**Kick-off: hemostasis valve Y connector**

Our kit customers want a disposable hemostasis valve Y connector for catheter work. It locks onto a guiding catheter and lets wires and balloon catheters in without losing blood or drawing air. Its side port takes saline, contrast medium or a pressure line. We expect 500,000 a year. It is a cheap product, and cost matters at every step.

What it must do:
- Pass devices from a 0.36 mm wire to 8 Fr (2.67 mm) right through, with nothing for a tip to catch on.
- Seal round any of these, and also shut when empty. The grip must be stepless and stay as set. Opening or closing should take under ten seconds in wet gloves, with at most 20 N of finger force.
- Let a sealed device slide with under 2 N.
- Let the user aim the side port all the way round without twisting the catheter, at 5 to 20 N mm, so that it turns easily but stays put.
- Show air bubbles anywhere in the liquid's path.

What it must fit:
- The catheter has a female luer lock and the stopcock on the side port a male one, both to ISO 80369-7. Allow for stopcock collars 12 mm across.
- The kit tray's pocket is 80 × 40 × 20 mm.

Loads and environment:
- 3.3 bar without leaking, with the valve shut, and a 35 N pull along the catheter.
- Blood, saline and contrast medium. Ethylene oxide sterilisation in the kit, up to three years on the shelf, one use.

We are a medical contract manufacturer with a clean room. We have tube extrusion, machining, plastics and rubber moulding, thermoforming, laser cutting, bonding and welding, and printing for prototypes. Outside suppliers offer springs, stampings, machined metal, tubing, film and punched parts.

**Design reasoning**

**What the valve has to survive**

The pull and the pressure act together. At the swivel, 3.3 bar on a seal bore of 8.2 mm adds 0.33 × 53 = 17 N to the 35 N pull, so the swivel must carry about 52 N. I size its joint to the body for the same.

The standard limits the male luer's bore to 2.9 mm. An 8 Fr device passes with 0.23 mm to spare, and a 9 Fr one couldn't pass. I keep the rigid bore above the cone at 3.35 mm or more, so the luer is the only tight place.

**Closing on a wire, a catheter or nothing**

A slit rubber disc closes by itself, but the user can't set its grip. At 3.3 bar a 6.3 mm disc also takes 10 N on its soft face. I choose a bored silicone plug, the gland, squeezed endwise in a rigid cup by a screw cap.

The gland is 6.4 mm across and 4.6 mm high, with a 3.4 mm hole, in clear, soft silicone of 30 Shore A. The cup is 6.3 mm at its foot, which holds the gland and narrows its hole to about 3.3 mm. Rubber keeps its volume, here 102 mm³. That would fill the cup's whole section after about 1.2 mm of squeeze, but some rubber domes into the openings above and below. I estimate that the hole shuts after 1.9 mm and allow 2.2 mm. The cap's ceiling then lands on the cup's rim, leaving 2.3 mm of gland.

A flat shoulder carries the gland's foot. An oiled washer between cap and gland slips, so the rubber is pressed and not twisted. PTFE would rub less, but it is opaque and would hide bubbles, so the washer is clear FEP.

**Thread and finger force**

The cup's thread is 9.2 mm with 0.8 mm pitch. The gland shuts in about 2.4 turns and the stop comes at 2.75. The lead angle is under 2°, so friction holds any setting.

I estimate 120 N on the gland at the stop. With friction taken as 0.17 on the thread's 30° flanks and 0.1 on the oiled washer, the torque is 120 × (0.13 + 0.87 + 0.25), about 150 N mm. On a cap 17 mm across its ribs that is 18 N at the fingers. A dry washer, at about 0.2, would bring them to 21 N. A 2 mm pitch would shut in one turn, but it adds 23 N mm, which brings the fingers just over 20 N even with oil.

**Where the branch points**

The branch is 36.5 mm long and leaves at 40°. A 12 mm stopcock collar then stays about 8 mm clear of the cap. At 20° and the same length, the collar would run into the lowered cap. At 60° the connector would be nearly 42 mm wide, too much for the tray.

I take a careless 10 N push at the port. On the bare branch, 29 mm of lever gives about 28 MPa at its root. A 1.2 mm web with a beaded edge ties the branch to the main tube for its first 25 mm. In the plane of the Y, the free end then sees about 12 MPa. Against a push out of that plane the web helps little, so the root's 28 MPa stands there, about half of polycarbonate's yield.

**A swivel that can be assembled**

The male luer sits on a rotator that turns on a hub. A welded retainer ring behind the hub's flange keeps them together. If the flange were part of the Y body, a closed ring couldn't reach its place: its 7.8 mm hole passes neither the 8.8 mm flange nor the cup. Snapping it over the flange would stretch it 13%, too much for a rigid clear plastic. So the hub is a separate piece, bonded to the body's stem.

The hub has 0.2 mm of play on its bearing diameters and 0.1 mm at each end. The retainer overlaps the flange by 0.5 mm all round except at a small gate flat. That is about 12 mm², so 52 N presses with 4 MPa. The stem's bond is about 7 mm long on 5.5 mm, or 120 mm², and sees 0.4 MPa.

The swivel seal is a four-lobed ring of clear silicone, of 1.7 mm section in a 1.42 mm gap, a squeeze of 16%. Only the lobes touch, and the valleys hold oil. I estimate 8 N mm of drag, which turns easily and still holds the branch.

**One clear plastic for the rigid pieces**

Polycarbonate is clear, tough, stands ethylene oxide, and can be both solvent-bonded and ultrasonically welded. Polypropylene is cheaper, but hazier and hard to bond. Polycarbonate's weakness is that alcohol and lipids can craze it under stress. The Y body's cup is stressed whenever the valve is shut, so that piece has a dearer grade made to resist alcohol.

**Moulding half a million a year**

Every piece but the washer is moulded, since at this volume the tools pay.

- **Y body.** The mould parts in the plane of the Y, so cup thread and luer lugs lie in its halves. One core pin for the main bore would be 41 mm long and could bend. Two pins meet at the waist instead, the longer narrow part being 22 mm, with 0.25° of draft each way. The branch pin needs an angled slide. Round pads on the front ribs take the ejectors.
- **Cap and rotator.** Sleeves form their inside threads and unscrew.
- **Rotator bore.** The male cone's wall is only 0.54 mm at the tip. I don't rely on filling that along a 10 mm cone, so it is moulded with a smaller bore, then drilled, reamed and polished. This costs an extra step on every piece, and a tool that fills the thin wall would remove it.
- **Hub and retainer.** Both are straight pulls. The retainer's weld ridge has a section of 0.06 mm², and two bevels on the rotator's rim offer the same room for the melt.
- **Gland and swivel seal.** The gland is injected in liquid silicone. The seal is compression moulded with its flash in the valleys.

The only bought part is the washer, 3.7 × 6.25 × 0.5 mm, punched from clear FEP.

**Putting it together**

1. Oil the swivel seal and push it onto the hub's spigot.
2. Push the hub into the rotator. A ramp leads the seal into its bore.
3. Drop the retainer over the hub's boss and weld it to the rotator.
4. Wet the stem with solvent and push it into the hub until it seats. The socket is 0.03 mm tight and wipes spare solvent back into a well at its mouth.
5. Oil the gland and the washer, press the gland into the cup and lay the washer on it.
6. Screw on the cap until it nips the gland by 0.1 mm. Packed like this, the gland is hardly squeezed on the shelf.
7. Check bore, leakage and swivel torque, then bag.

**Against the brief**

- **Devices up to 8 Fr:** met in size with the cap backed off. The narrowest rigid place is 2.9 mm, and every narrowing on the way down is drawn tapered or rounded. The two core pins must centre in each other, or a ledge at the waist could catch a tip.
- **Sealing on a wire, on 8 Fr and empty, at 3.3 bar:** to be tested.
- **No blood lost or air drawn:** missed. The gland's hole stands open while a device is put in, until the cap closes it again, and the cap can be unscrewed right off. A stop for the cap would cure only the second. The first needs a seal that closes by itself, such as a slit disc above the gland, which has still to be designed.
- **Stepless and stays as set:** met, as the thread's lead angle of under 2° is far below its friction angle of about 11°.
- **Ten seconds, 20 N at the fingers:** about six half-turn strokes and 18 N by estimate with the washer oiled; to be tested, since a dry one would take 21 N.
- **Sliding under 2 N:** 1.4 N by estimate; to be tested.
- **Aiming:** endless rotation is met; the 5 to 20 N mm is to be tested.
- **Bubbles visible:** every piece round the passage is clear. An opaque gland, washer and swivel seal would hide 4.6 + 0.5 + 1.7 mm, about 7 mm of it. Silicone is a little milky, so how small a bubble shows through it is to be tested.
- **Luer locks:** drawn to the standard's sizes; gauging and leakage to be tested.
- **35 N with 3.3 bar:** the stresses above are low; weld and bond are to be tested.
- **Tray:** met, at 70.2 × 34.5 × 17 mm in a pocket of 80 × 40 × 20 mm.
- **Sterilisation and three years' storage:** materials suit; ageing is to be tested, above all the swivel seal, which stays squeezed.
- **Blood, saline and contrast medium:** not shown; blood contact, with oil and solvent residue, and crazing by contrast medium are to be tested.
- **Cost:** not costed; pieces, tools and assembly must be priced before release.

Some weak spots remain. The cap isn't captive and comes off after five and a half turns back. With a catheter in an artery that means bleeding or drawn air, so the cap needs a stop at the end of its opening, tested against a hard twist. The cup's thread stands only 0.4 mm proud, which gives a stop little to catch on, and a lip that hooks under it must first get past it. How to shape and fit such a stop has still to be worked out. The branch has no valve of its own and needs a stopcock or line. With the gland fully squeezed, its pressure of about 4 MPa puts some 12 MPa of hoop stress in the cup's 1.05 mm wall, where alcohol could start crazing. A split cup would bleed too, so the Y body's resistant polycarbonate must be tested shut and wetted with alcohol, and also for its bond to the hub, since it may resist the solvent too. The tight socket also puts about 7 MPa of hoop stress in the hub's boss while solvent wets it; if test bonds craze, the fit must be eased. A 10 N side push at the port also levers on the male cone over 48 mm. The cone's root alone would see about 60 MPa, so it depends on the lock collar's support, and I want that tested. Polycarbonate yields at about that stress and a snapped cone bleeds, so the connector can't be released until the locked joint has held this push, both at the port and at the cap's top, where the lever is 60 mm. There the bare cone would see about 75 MPa, past yield, so the collar's share must be worked out first; if it is too small, the connector must be made shorter.

The model that follows has neither the cap's stop nor a self-closing seal. Both hold up the connector's release, as do the tests of the resistant polycarbonate, since all guard the patient against bleeding or air.

design.py (build123d, millimetres) builds the pieces and their assembly, and ends with product, the parts list, where each made piece names the folder of its shop programs. Its other words: bodies: what moves as one, the first standing still; joins: how the copies of a body hold; joints: a tree, each at 0 in the pose drawn; holds_by: the pair that keeps a setting, or hand, or load; stops: copies that meet at the end of a range; followers: pushed along until they touch; springs: their two ends; order: each copy with the way it comes from, and how far; show: about six seconds of the product at work; stands: false if it is held, hung or bolted down; comes_out: pulls right out; yearly: how many are made in a year; spec: the ratings, loads, sizes and flows of such a product; lead: screwed in along its way.

FILE: design.py
from math import ceil, cos, radians, sin, tan

from build123d import *


# The pieces are drawn about the main bore, with heights from the male luer's tip; washer and seal have their own zero.
DRAFT, PIN_DRAFT = 0.6, 0.25  # degrees; the second on the polished pins of the main bore
PLAY = 0.2  # on the diameter of the swivel's bearings and of the cap's thread
END_PLAY = 0.1  # under the hub's nose and over its flange
PASSAGE_D = 3.35  # clears 10 Fr from the cap down to the male cone

# Luer lock faces, ISO 80369-7
LUER_TAPER = 0.06
MALE_TIP_D = 3.98
MALE_BORE, TIP_CHAMFER = 2.9, 0.1  # the standard's upper limit, so that 8 Fr is the most that passes right through
LOCK_D, LOCK_CREST_D, LOCK_LEAD, LOCK_STARTS, LOCK_Z = 8.0, 7.0, 5.0, 2, 0.5
FEMALE_MOUTH_D, FEMALE_DEPTH = 4.29, 7.7
PORT_D, LUG_D = 6.5, 7.78
PORT_RIM_D = 6.7  # kept within the standard's 6.73
LUG_BELOW, LUG_SWEEP = 1.3, 110  # the lug's middle under the mouth; degrees
LUG_FADE_W, LUG_FADE_H = 7.2, 6.6  # the wedge that runs its ends out
LUER_CREST_W, LUER_FLANK = 0.4, 25

# Rotator
BARREL_D, BARREL_Z, COLLAR_TOP = 11.4, 2.15, 10.1
GRIP_D, GRIP_Z, GRIP_PARTING, GRIP_TOP = 12.7, 2.5, 15.1, 18.1
RIBS, RIB_W = 8, 1.9  # on rotator and cap
PILOT_Z, GROOVE_Z, RAMP_Z, POCKET_Z = 11.2, 12.4, 15.5, 16.5  # its bores, from below; the ramp leads the seal in
GROOVE_D, POCKET_D = 8.2, 9.1  # the pocket is wider than the fitted seal
BORE_LEAD_IN = 0.3  # on both sides of the swivel's gap, so that nothing snags going in or out

# Retainer, and its ultrasonic weld to the barrel's rim
RETAINER_D, SKIRT_Z, RETAINER_STEP, RETAINER_TOP = 12.7, 18.4, 19.9, 21.6
WELD_Z, WELD_PLAY = 19.0, 0.15  # the play is on the diameters of skirt and dam
DAM_Z = 18.3  # a lip inside the rim, which keeps the melt from the flange and takes its thrust
DIRECTOR_D, DIRECTOR_W, DIRECTOR_H = 10.2, 0.4, 0.3  # the ridge that melts
TRAP_W, TRAP_H = 0.2, 0.3  # bevels on both edges of the rim, which take the melt

# Swivel hub and seal
BOSS_D, BOSS_TOP = 7.5, 23.6
FLANGE_D, FLANGE_Z, JOURNAL_Z, SPIGOT_D = 8.8, 16.6, 14.4, 5.4
NOSE_Z, FLANGE_TOP = PILOT_Z + END_PLAY, DAM_Z - END_PLAY
GATE_FLAT = 0.25  # keeps the gate mark off the flange's rim
SEAL_Z, SEAL_T, SEAL_LOBE_R, SEAL_VALLEY = 13.4, 1.7, 0.3, 0.25  # squeezed 16% between spigot and rotator, on its lobes only
SEAL_BORE = 5.3

# Y body
STEM_D, STEM_Z, BOND_GRIP = 5.6, 16.2, 0.03  # the stem is tight in the hub, and its end seats on the socket's floor
SHOULDER_D, SHOULDER_Z, SHOULDER_TOP = 6.2, BOSS_TOP + 0.1, 24.9
TUBE_D, LAND_ACROSS, LAND_W, LAND_Z, LAND_TOP = 6.4, 6.8, 2.8, 26.8, 54.6
WAIST_Z = 35  # the bore is narrowest where its two core pins meet
CUP_D, CUP_Z = 8.4, 56.5
CUP_BORE = 6.3
SEAT_D, SEAT_Z, SEAT_TOP = 5.2, 57.2, 57.8  # a flat shoulder keeps the gland's foot out of the throat
THREAD_D, THREAD_PITCH, THREAD_Z, THREAD_FLANK = 9.2, 0.8, 59.2, 30
CUP_CREST_W, CAP_CREST_W = THREAD_PITCH / 8, THREAD_PITCH / 4  # the flats of a metric thread
FORK_Z, BRANCH_ANGLE, BRANCH_L = 30.3, 40, 36.5
BRANCH_D, BRANCH_ACROSS, BRANCH_LAND_W, BRANCH_LAND_L = 4.8, 5.2, 2.0, 24.8
BRANCH_BORE = 2.2  # at the fork
PORT_L, PORT_CONE_L = 7.9, 1.5
WEB_R, WEB_X, WEB_Z = 12, -12, 62.9  # its upper edge is an arc about this centre
BEAD_W, BLEND_R, BLEND_ANGLE = 1.3, 3, 36  # from the arc's lowest point the bead curves up into the branch
PAD_D, PAD_ZS, BRANCH_PAD_D, BRANCH_PAD_LS = 3.1, (30.3, 53), 2.3, (16, 23.5)  # round pads for the ejectors
PAD_H = 0.05
WEB_T, BEAD_T = 1.2, 2.2

# Valve
GLAND_D, GLAND_BORE, GLAND_L = 6.4, 3.4, 4.6  # free size, in silicone of 30 Shore A; the cup narrows its hole to 3.3 (10 Fr)
GLAND_TOP = SEAT_Z + GLAND_L  # behind the cup's thread
NIP = 0.1  # the open cap still presses the gland by this, which keeps its thread loaded
WASHER_D, WASHER_BORE, WASHER_T, WASHER_Z = 6.25, 3.7, 0.5, GLAND_TOP - NIP  # the cup centres it, and its hole's edge stays out of the passage
CAP_D, CAP_GRIP_D, CAP_Z, CAP_CEILING, CAP_TOP = 15.6, 17.0, 62.5, 68.8, 70.2
PUSHER_D, PUSHER_BORE, PUSHER_Z = 6.1, 3.4, WASHER_Z + WASHER_T
FUNNEL_D, FUNNEL_DEPTH = 6.6, 1.1
THREAD_LIFT = 0.08  # the gland lifts the cap through its play, onto the thread's flanks
# The gland bulges inward, domes into both mouths and folds its hole shut after about 1.9; the rest covers the tolerances.
SHUT_TRAVEL = 2.2
CUP_TOP = CAP_CEILING - SHUT_TRAVEL  # the stop: the cap's ceiling lands on this rim with half the gland's height left
SHUT_ANGLE = round(360 * SHUT_TRAVEL / THREAD_PITCH)
OFF_ANGLE = 1980  # five and a half turns back, the cap is off

BRANCH_WAY = Vector(-sin(radians(BRANCH_ANGLE)), 0, cos(radians(BRANCH_ANGLE)))
FORK = Plane((0, 0, FORK_Z), x_dir=(BRANCH_WAY.Z, 0, -BRANCH_WAY.X), z_dir=BRANCH_WAY)


def drafted(length, draft=DRAFT):
    """What the draft adds to a diameter over a length."""
    return 2 * length * tan(radians(draft))


def turned(*outline, rounds=None):
    """A solid of revolution about Z from (diameter, height) corners; rounds gives a radius by corner number."""
    corners = [(d / 2, z) for d, z in outline]
    with BuildPart(mode=Mode.PRIVATE) as solid:
        with BuildSketch(Plane.XZ) as section:
            Polygon(*corners, align=None)
            for corner, radius in (rounds or {}).items():
                fillet(section.vertices().sort_by_distance(corners[corner])[0], radius)
        revolve(axis=Axis.Z)
    return solid.part


def ridge(root_d, crest_d, crest_w, flank, lead, degrees=360):
    """A right-hand thread's ridge, from +X at z = 0, with its foot sunk a little into the wall."""
    crest = crest_d / 2
    foot = root_d / 2 + (0.05 if root_d > crest_d else -0.05)
    foot_w = crest_w + 2 * abs(crest - foot) * tan(radians(flank))
    with BuildPart(mode=Mode.PRIVATE) as turn:
        with BuildLine():
            Helix(lead, lead * degrees / 360, crest)
        with BuildSketch(Plane.XZ):
            Polygon((foot, -foot_w / 2), (crest, -crest_w / 2), (crest, crest_w / 2), (foot, foot_w / 2), align=None)
        sweep(is_frenet=True)
    return turn.part


def thread(turn, lead, first, envelope, starts=1):
    """Turns of a ridge from the height first up through an envelope, which runs them out."""
    count = ceil((envelope.bounding_box().max.Z - first) / lead) + 1
    places = [Location((0, 0, first + k * lead), (0, 0, 360 * start / starts)) for start in range(starts) for k in range(count)]
    return [solid for place in places if (cut := (place * turn) & envelope) for solid in cut.solids()]


def inside_run_out(root_d, crest_d, mouth, ceiling):
    """The envelope of an inside thread: chamfered at its mouth, and sunk into its ceiling."""
    return turned((0, mouth + 0.4), (crest_d - 0.2, mouth + 0.4), (root_d + 0.2, mouth), (root_d + 0.2, ceiling + 0.1), (0, ceiling + 0.1))


def main_bore(z):
    """The diameter of the body's main bore at a height."""
    return PASSAGE_D + drafted(abs(z - WAIST_Z), PIN_DRAFT)


def lower_bore():
    return turned((0, STEM_Z), (main_bore(STEM_Z) + 0.2, STEM_Z), (main_bore(STEM_Z), STEM_Z + 0.2), (PASSAGE_D, WAIST_Z), (0, WAIST_Z))


def upper_bore():
    """Main bore, gland seat with its rounded throat, and cup."""
    mouth = CUP_BORE + drafted(CUP_TOP - SEAT_TOP)
    return turned((0, WAIST_Z), (PASSAGE_D, WAIST_Z), (main_bore(SEAT_Z), SEAT_Z), (SEAT_D, SEAT_Z), (CUP_BORE, SEAT_TOP),
                  (mouth, CUP_TOP - 0.4), (mouth + 0.3, CUP_TOP), (0, CUP_TOP), rounds={2: 0.3, 3: 0.2, 4: 0.2})


def branch_bore():
    """Branch passage and female luer cone."""
    floor = BRANCH_L - FEMALE_DEPTH
    return FORK * turned((0, 0), (BRANCH_BORE, 0), (BRANCH_BORE + drafted(floor), floor),
                         (FEMALE_MOUTH_D - LUER_TAPER * FEMALE_DEPTH, floor), (FEMALE_MOUTH_D, BRANCH_L), (0, BRANCH_L))


def web():
    """The plate between the arms, with a bead along its upper edge."""
    with BuildLine(mode=Mode.PRIVATE) as middle:
        arc = CenterArc((WEB_X, WEB_Z), WEB_R + BEAD_W / 2, -40, -55)
        blend = JernArc(arc @ 1, arc % 1, BLEND_R + BEAD_W / 2, -BLEND_ANGLE)
        end = PolarLine(blend @ 1, 2, direction=blend % 1)
    with BuildPart(mode=Mode.PRIVATE) as plate:
        with BuildSketch(Plane(arc @ 0, x_dir=(0, 0, 1), z_dir=arc % 0)):
            RectangleRounded(BEAD_T, BEAD_W, 0.5)
        sweep(path=middle.wire())
        with BuildSketch():
            with BuildLine():
                add(middle.line)
                Polyline(end @ 1, (0, FORK_Z), arc @ 0)
            make_face()
        extrude(amount=WEB_T / 2, both=True)
    return Plane.XZ * plate.part


def luer_lug():
    """A short length of lock thread on +Y, which fades into the port at both ends."""
    place = Location((0, 0, -LOCK_LEAD * LUG_SWEEP / 720), (0, 0, 90 - LUG_SWEEP / 2))
    with BuildPart(mode=Mode.PRIVATE) as lug:
        add(place * ridge(PORT_D, LUG_D, LUER_CREST_W, LUER_FLANK, LOCK_LEAD, LUG_SWEEP))
        with BuildSketch():
            Polygon((-LUG_FADE_W / 2, 0), (LUG_FADE_W / 2, 0), (0, LUG_FADE_H), align=None)
        extrude(amount=LOCK_LEAD, both=True, mode=Mode.INTERSECT)
    return lug.part


def make_y_body():
    port_z = BRANCH_L - PORT_L
    run_out = turned((0, THREAD_Z), (CUP_D - 0.2, THREAD_Z), (THREAD_D + 0.2, THREAD_Z + 0.4),
                     (THREAD_D + 0.2, CUP_TOP - 0.6), (CUP_D - 0.2, CUP_TOP), (0, CUP_TOP))
    cup_thread = thread(ridge(CUP_D, THREAD_D, CUP_CREST_W, THREAD_FLANK, THREAD_PITCH), THREAD_PITCH, THREAD_Z, run_out)
    lugs = [FORK.offset(BRANCH_L - LUG_BELOW) * (Rot(Z=angle) * luer_lug()) for angle in (0, 180)]
    plate, bores = web(), [lower_bore(), upper_bore(), branch_bore()]
    with BuildPart() as body:
        # Stem, main tube and gland cup
        add(turned((0, STEM_Z), (STEM_D - drafted(SHOULDER_Z - STEM_Z), STEM_Z), (STEM_D, SHOULDER_Z), (SHOULDER_D, SHOULDER_Z),
                   (SHOULDER_D, SHOULDER_TOP), (TUBE_D, SHOULDER_TOP), (TUBE_D, CUP_Z), (CUP_D, CUP_Z + 1),
                   (CUP_D, CUP_TOP), (0, CUP_TOP), rounds={1: 0.25, 2: 0.15, 6: 0.5, 7: 0.3}))
        # Branch and side port
        add(FORK * turned((0, 0), (BRANCH_D, 0), (BRANCH_D, port_z - PORT_CONE_L), (PORT_D, port_z), (PORT_D, BRANCH_L - 0.6),
                          (PORT_RIM_D, BRANCH_L - 0.4), (PORT_RIM_D, BRANCH_L), (0, BRANCH_L), rounds={2: 0.5, 3: 0.8}))
        # Four flat ribs along each tube, and the ejector pads on the front ones
        for plane, across, width, length in ((Plane.XY.offset(LAND_Z), LAND_ACROSS, LAND_W, LAND_TOP - LAND_Z),
                                             (FORK, BRANCH_ACROSS, BRANCH_LAND_W, BRANCH_LAND_L)):
            with BuildSketch(plane):
                RectangleRounded(across, width, 0.3)
                RectangleRounded(width, across, 0.3)
            extrude(amount=length)
        for plane, across, pad_d, places in ((Plane.XY, LAND_ACROSS, PAD_D, PAD_ZS), (FORK, BRANCH_ACROSS, BRANCH_PAD_D, BRANCH_PAD_LS)):
            with BuildSketch(Plane.XZ), Locations([((p := plane.offset(place).origin).X, p.Z) for place in places]):
                Circle(pad_d / 2)
            extrude(amount=across / 2 + PAD_H)
        add([plate, *lugs, *cup_thread])
        for bore in bores:
            add(bore, mode=Mode.SUBTRACT)
    return body.part


def grip_rib(across, parting, ends, edge):
    """One rib on +X, drafted away from its parting line, with rounded edges."""
    with BuildPart(mode=Mode.PRIVATE) as rib:
        for z in sorted([parting, *ends]):
            less = drafted(abs(z - parting))
            with BuildSketch(Plane.XY.offset(z)), Locations((across / 2 - 0.8, 0)):
                Rectangle(1.6 - less, RIB_W - less)
        loft(ruled=True)
        outer = rib.edges().filter_by_position(Axis.X, across / 2 - 0.5, across)
        fillet([e for e in outer if abs(e.center().Z - parting) > 0.1], edge)
    return rib.part


def make_cap():
    root, crest = THREAD_D + PLAY, CUP_D + PLAY
    rib = grip_rib(CAP_GRIP_D, CAP_Z, [CAP_TOP - 0.1], 0.4)
    cap_thread = thread(ridge(root, crest, CAP_CREST_W, THREAD_FLANK, THREAD_PITCH), THREAD_PITCH,
                        THREAD_Z + THREAD_PITCH / 2 + THREAD_LIFT, inside_run_out(root, crest, CAP_Z, CAP_CEILING))
    with BuildPart() as cap:
        add(turned(
            # Pusher and the room for the cup
            (PUSHER_BORE, PUSHER_Z), (PUSHER_D, PUSHER_Z), (PUSHER_D + drafted(CAP_CEILING - PUSHER_Z), CAP_CEILING),
            (root, CAP_CEILING), (root, CAP_Z),
            # Wheel and entry funnel
            (CAP_D, CAP_Z), (CAP_D - drafted(CAP_TOP - CAP_Z), CAP_TOP),
            (FUNNEL_D, CAP_TOP), (PUSHER_BORE + drafted(CAP_TOP - PUSHER_Z), CAP_TOP - FUNNEL_DEPTH),
            rounds={0: 0.2, 1: 0.1, 2: 0.25, 6: 0.4, 8: 1}))
        with PolarLocations(0, RIBS):
            add(rib)
        add(cap_thread)
    return cap.part


def make_gland():
    with BuildPart() as gland:
        add(turned((GLAND_BORE, SEAT_Z), (SEAT_D, SEAT_Z), (GLAND_D, SEAT_TOP + 0.05), (GLAND_D, GLAND_TOP),
                   (WASHER_BORE + 0.2, GLAND_TOP), (GLAND_BORE, GLAND_TOP - 0.3), rounds={0: 0.2, 1: 0.2, 2: 0.2}))
    return gland.part


def make_slip_washer():
    with BuildPart() as washer:
        with BuildSketch():
            Circle(WASHER_D / 2)
            Circle(WASHER_BORE / 2, mode=Mode.SUBTRACT)
        extrude(amount=WASHER_T)
    return washer.part


def make_swivel_hub():
    journal, nose = GROOVE_D + drafted(JOURNAL_Z - GROOVE_Z) - PLAY, SPIGOT_D - drafted(JOURNAL_Z - NOSE_Z)
    socket = STEM_D - BOND_GRIP
    with BuildPart() as hub:
        add(turned(
            # Seal spigot, journal, flange and boss
            (PASSAGE_D + BORE_LEAD_IN, NOSE_Z), (nose, NOSE_Z), (SPIGOT_D, JOURNAL_Z),
            (journal, JOURNAL_Z), (journal + drafted(FLANGE_Z - JOURNAL_Z), FLANGE_Z),
            (FLANGE_D + drafted(FLANGE_TOP - FLANGE_Z), FLANGE_Z), (FLANGE_D, FLANGE_TOP),
            (BOSS_D + drafted(BOSS_TOP - FLANGE_TOP), FLANGE_TOP), (BOSS_D, BOSS_TOP),
            # Socket for the stem, with a well for spare solvent at its mouth; the bore runs on flush with the stem's
            (socket + 0.4, BOSS_TOP), (socket, BOSS_TOP - 0.4), (socket - drafted(SHOULDER_Z - STEM_Z), STEM_Z),
            (main_bore(STEM_Z), STEM_Z), (PASSAGE_D, NOSE_Z + BORE_LEAD_IN),
            rounds={1: 0.3, 2: 0.2, 3: 0.15, 7: 0.08, 8: 0.4, 12: 0.15}))
        with Locations((FLANGE_D / 2 - GATE_FLAT, 0, FLANGE_Z)):
            Box(1, FLANGE_D, FLANGE_TOP - FLANGE_Z, align=(Align.MIN, Align.CENTER, Align.MIN), mode=Mode.SUBTRACT)
    return hub.part


def energy_director():
    """The ridge under the retainer that the ultrasonic weld melts into the barrel's rim."""
    # Drawn as moulded, inside the rim that it fuses with
    return turned((DIRECTOR_D - DIRECTOR_W, WELD_Z), (DIRECTOR_D, WELD_Z - DIRECTOR_H), (DIRECTOR_D + DIRECTOR_W, WELD_Z))


def make_retainer():
    hole, dam = BOSS_D + drafted(BOSS_TOP - RETAINER_TOP) + PLAY, POCKET_D - WELD_PLAY
    bore, skirt = BARREL_D - drafted(SKIRT_Z - GRIP_PARTING) + WELD_PLAY, RETAINER_D - 0.1
    with BuildPart() as retainer:
        add(turned(
            # Skirt, a slip fit over the barrel
            (bore, WELD_Z), (bore, SKIRT_Z), (skirt - drafted(RETAINER_STEP - SKIRT_Z), SKIRT_Z), (skirt, RETAINER_STEP),
            # Ring, and the dam behind the hub's flange
            (RETAINER_D, RETAINER_STEP), (RETAINER_D - drafted(RETAINER_TOP - RETAINER_STEP), RETAINER_TOP),
            (hole, RETAINER_TOP), (hole + drafted(RETAINER_TOP - DAM_Z), DAM_Z), (dam, DAM_Z), (dam, WELD_Z),
            rounds={1: 0.1, 2: 0.15, 5: 0.3}))
        add(energy_director())
    return retainer.part


def make_rotator():
    pilot, rim = SPIGOT_D - drafted(JOURNAL_Z - PILOT_Z) + PLAY, BARREL_D - drafted(WELD_Z - GRIP_PARTING)
    rib = grip_rib(GRIP_D, GRIP_PARTING, [GRIP_Z, GRIP_TOP], 0.5)
    lock_thread = thread(ridge(LOCK_D, LOCK_CREST_D, LUER_CREST_W, LUER_FLANK, LOCK_LEAD), LOCK_LEAD, LOCK_Z,
                         inside_run_out(LOCK_D, LOCK_CREST_D, BARREL_Z, COLLAR_TOP), LOCK_STARTS)
    with BuildPart() as rotator:
        add(turned(
            # Male cone and lock collar
            (MALE_BORE + 2 * TIP_CHAMFER, 0), (MALE_TIP_D, 0), (MALE_TIP_D + LUER_TAPER * COLLAR_TOP, COLLAR_TOP),
            (LOCK_D, COLLAR_TOP), (LOCK_D, BARREL_Z),
            # Barrel, and its rim with a flash trap on each side of the weld
            (BARREL_D - drafted(GRIP_PARTING - BARREL_Z), BARREL_Z), (BARREL_D, GRIP_PARTING),
            (rim, WELD_Z - TRAP_H), (rim - 2 * TRAP_W, WELD_Z), (POCKET_D + 2 * TRAP_W, WELD_Z), (POCKET_D, WELD_Z - TRAP_H),
            # Pocket for the hub's flange, and the ramp into the seal's bore
            (POCKET_D - drafted(WELD_Z - POCKET_Z), POCKET_Z), (GROOVE_D + drafted(RAMP_Z - GROOVE_Z), RAMP_Z), (GROOVE_D, GROOVE_Z),
            # Pilot for the spigot, whose floor stops the hub, and a funnel into the cone's bore
            (pilot + drafted(GROOVE_Z - PILOT_Z), GROOVE_Z), (pilot, PILOT_Z),
            (PASSAGE_D + BORE_LEAD_IN, PILOT_Z), (MALE_BORE, COLLAR_TOP), (MALE_BORE, TIP_CHAMFER),
            rounds={1: 0.1, 2: 0.4, 5: 0.4, 12: 1, 13: 0.25, 14: 0.15, 15: 0.2}))
        with PolarLocations(0, RIBS):
            add(rib)
        add(lock_thread)
    return rotator.part


def make_swivel_seal():
    """Four-lobed ring, at its free size."""
    core, spread = SEAL_T - 2 * SEAL_VALLEY, SEAL_T - 2 * SEAL_LOBE_R
    with BuildPart() as seal:
        with BuildSketch(Plane.XZ) as section:
            with Locations(((SEAL_BORE + SEAL_T) / 2, 0)):
                Rectangle(core, core)
                with GridLocations(spread, spread, 2, 2):
                    Circle(SEAL_LOBE_R)
            fillet(section.edges().filter_by(GeomType.LINE).vertices(), SEAL_VALLEY)
        revolve(axis=Axis.Z)
    return seal.part


if __name__ == "__main__":
    assembly = Compound(children=[
        Location() * make_y_body(),  # Y body-1
        Location() * make_cap(),  # Cap-1
        Location() * make_gland(),  # Gland-1
        Location((0, 0, WASHER_Z)) * make_slip_washer(),  # Slip washer-1
        Location() * make_swivel_hub(),  # Swivel hub-1
        Location() * make_retainer(),  # Retainer-1
        Location() * make_rotator(),  # Rotator-1
        Location((0, 0, SEAL_Z)) * make_swivel_seal(),  # Swivel seal-1
    ])

LEAK_TEST_BAR, PULL_N = 3.3, 35  # ISO 80369-7
CAP_GRIP, ROTATOR_GRIP = [CAP_GRIP_D / 2, 0, (CAP_Z + CAP_TOP) / 2], [GRIP_D / 2, 0, COLLAR_TOP]
CAP_RESISTED_BY = [["Cap-1", "Slip washer-1"], ["Gland-1", "Slip washer-1"], ["Cap-1", "Y body-1"]]
SWIVEL_DRAG = 8  # N mm; the oiled ring, of 60 Shore A, presses on the spigot with about 11 N
LUER_WEDGING = [[160, 55], [180, 100]]  # degrees, N mm
SWIVEL_RESISTED_BY = ["Swivel seal-1", "Swivel hub-1"]

product = {
    "name": "Hemostasis valve Y connector",
    "yearly": 500000,
    "pieces": {
        "Y body": {"folder": "y_body", "material": "PC", "finish": "clear"},  # a medical grade made to resist alcohol
        "Cap": {"folder": "cap", "material": "PC", "finish": "clear"},
        "Gland": {"folder": "gland", "material": "silicone", "finish": "clear"},
        "Slip washer": {"bought": f"Clear FEP flat washer {WASHER_BORE} x {WASHER_D} x {WASHER_T}, punched, medical grade", "material": "FEP",
                        "finish": "clear", "grams": 0.02},
        "Swivel hub": {"folder": "swivel_hub", "material": "PC", "finish": "clear"},
        "Retainer": {"folder": "retainer", "material": "PC", "finish": "clear"},
        "Rotator": {"folder": "rotator", "material": "PC", "finish": "clear"},
        "Swivel seal": {"folder": "swivel_seal", "material": "silicone", "finish": "clear"},
    },
    "bodies": {
        "body": ["Y body-1", "Swivel hub-1", "Gland-1"],
        "cap": ["Cap-1"],
        "washer": ["Slip washer-1"],
        "rotator": ["Rotator-1", "Retainer-1", "Swivel seal-1"],  # the seal slips on its smaller face, the spigot
    },
    "joins": [
        ["Swivel hub-1", "Y body-1", "glue"],  # a solvent weld: plain solvent on the stem, which the tight socket wipes back toward its mouth
        ["Retainer-1", "Rotator-1", "weld"],  # ultrasonic
    ],
    "joints": [
        # The gland's push loads the cap's self-locking thread; the seal's friction holds the swivel.
        {"name": "cap", "type": "screw", "on": "body", "moves": "cap", "at": [0, 0, CAP_Z], "axis": [0, 0, -1],
         "pitch": THREAD_PITCH, "range": [-OFF_ANGLE, SHUT_ANGLE], "comes_out": True, "holds_by": ["Cap-1", "Y body-1"]},
        # The washer can also turn, and lies loose once the cap is off
        {"name": "squeeze", "type": "slide", "on": "body", "moves": "washer", "at": [0, 0, WASHER_Z], "axis": [0, 0, -1],
         "range": [-NIP, SHUT_TRAVEL]},
        {"name": "swivel", "type": "hinge", "on": "body", "moves": "rotator", "at": [0, 0, SEAL_Z], "axis": [0, 0, 1],
         "holds_by": SWIVEL_RESISTED_BY},
    ],
    "stops": [{"joint": "cap", "at": SHUT_ANGLE, "between": ["Cap-1", "Y body-1"]}],
    "followers": [{"joint": "squeeze", "between": ["Slip washer-1", "Cap-1"], "toward": -1}],
    # The gland is squeezed end to end, and its own rubber returns the washer. It is drawn at its free size, without the fold that shuts its hole
    "springs": [{"copy": "Gland-1", "from": ["body", [0, 0, SEAT_Z]], "to": ["washer", [0, 0, WASHER_Z]]}],
    # Gland, slip washer and swivel seal are dipped in medical silicone oil before they are fitted; the film isn't drawn
    "order": [
        {"put": ["Y body-1"]},
        {"group": "swivel", "steps": [
            {"put": ["Swivel hub-1"]},
            {"put": ["Swivel seal-1"], "from": [0, 0, -1], "travel": 6},
            {"put": ["Rotator-1"], "from": [0, 0, -1], "travel": 12},
            {"put": ["Retainer-1"], "from": [0, 0, 1], "travel": 8},
        ]},
        {"put": ["@swivel"], "from": [0, 0, -1], "travel": 12},
        {"put": ["Gland-1"], "from": [0, 0, 1], "travel": 12},
        {"put": ["Slip washer-1"], "from": [0, 0, 1], "travel": 8},
        {"put": ["Cap-1"], "from": [0, 0, 1], "travel": 6, "lead": THREAD_PITCH, "at": [0, 0, CAP_Z]},
    ],
    "show": [
        {"move": {"swivel": 360}, "seconds": 2},
        {"move": {"cap": SHUT_ANGLE}, "seconds": 2},
        {"move": {"cap": -360}, "seconds": 1.5},
        {"move": {"cap": 0}, "seconds": 0.7},
    ],
    "stands": False,
    "spec": {
        "size": [34.5, CAP_GRIP_D, CAP_TOP], "grams": 5.8, "bar": LEAK_TEST_BAR, "range_c": [10, 55],
        "mates": [["Rotator-1", "luer male lock"], ["Y body-1", "luer female lock"]],
        "wetted": ["Y body-1", "Swivel hub-1", "Rotator-1", "Swivel seal-1", "Gland-1", "Slip washer-1", "Cap-1"],
        "meets": ["water", "saline", "blood", "contrast medium", "ethylene oxide"],
        "flows": [{"of": "water", "bar": LEAK_TEST_BAR, "in": list(FORK.origin + BRANCH_WAY * (BRANCH_L - 1)), "out": [0, 0, 1],
                   "open": {"cap": SHUT_ANGLE}, "bore": 2},  # injection, against the shut gland
                  {"of": "water", "bar": LEAK_TEST_BAR, "in": [0, 0, 1], "out": [0, 0, CAP_TOP - 1], "open": {"cap": 0}, "shut": {"cap": SHUT_ANGLE}, "bore": 2.8}],
        "loads": [{"in": "Y body-1", "bar": LEAK_TEST_BAR}, {"on": "Rotator-1", "newtons": PULL_N, "way": [0, 0, -1], "at": [0, 0, BARREL_Z]}],
        "work": [{"drive": "cap", "by": "finger", "out": "squeeze", "travel": SHUT_TRAVEL, "newtons": 100}],
        "acts": [
            {"act": "luer lock", "mate": "guiding catheter hub", "from": 0, "to": 180, "grip": "Rotator-1", "at": ROTATOR_GRIP,
             "by": ["luer taper", SWIVEL_RESISTED_BY], "curve": [[0, SWIVEL_DRAG], [130, 12], *LUER_WEDGING], "source": "ISO 80369-7 assembly torque"},
            # One hand holds the body here, while the other turns the stopcock
            {"act": "luer lock", "mate": "stopcock", "from": 0, "to": 180, "grip": "Y body-1", "at": list(FORK.origin + BRANCH_WAY * BRANCH_LAND_L),
             "by": ["luer taper"], "curve": [[0, 1], [130, 5], *LUER_WEDGING], "source": "ISO 80369-7 assembly torque"},
            {"act": "close the valve", "joint": "cap", "from": 0, "to": SHUT_ANGLE, "grip": "Cap-1", "at": CAP_GRIP, "hold": "Y body-1",
             "by": CAP_RESISTED_BY, "curve": [[0, 3], [180, 13], [360, 31], [540, 52], [720, 81], [900, 117], [SHUT_ANGLE, 150]], "source": "worked"},
            {"act": "open the valve", "joint": "cap", "from": SHUT_ANGLE, "to": 0, "grip": "Cap-1", "at": CAP_GRIP, "hold": "Y body-1",
             "by": CAP_RESISTED_BY, "curve": [[SHUT_ANGLE, 119], [900, 79], [720, 51], [540, 33], [360, 19], [180, 9], [0, 2]], "source": "worked"},
            # One hand holds the body here, while the other pushes the device, with the gland just tight on it
            {"act": "feed a device through the gland", "mate": "guide wire or balloon catheter", "from": 0, "to": 100,
             "grip": "Y body-1", "at": [0, 0, LAND_TOP], "by": ["drag of the oiled gland"], "curve": [[0, 0], [1, 1.4], [3, 1], [100, 1]],
             "source": "usual drag of such valves"},
            # The hand turns the rotator while the other holds the body, which is the same move seen from the body
            {"act": "aim the branch", "joint": "swivel", "from": 0, "to": 180, "grip": "Rotator-1", "at": ROTATOR_GRIP, "hold": "Y body-1",
             "by": [SWIVEL_RESISTED_BY], "curve": [[0, 0], [3, 11], [10, SWIVEL_DRAG], [180, SWIVEL_DRAG]], "source": "worked"},
            {"act": "luer lock open", "mate": "guiding catheter hub", "from": 180, "to": 0, "grip": "Rotator-1", "at": ROTATOR_GRIP,
             "by": ["luer taper", SWIVEL_RESISTED_BY], "curve": [[180, 70], [160, 20], [0, SWIVEL_DRAG]], "source": "usual for luer locks"},
        ],
    },
}
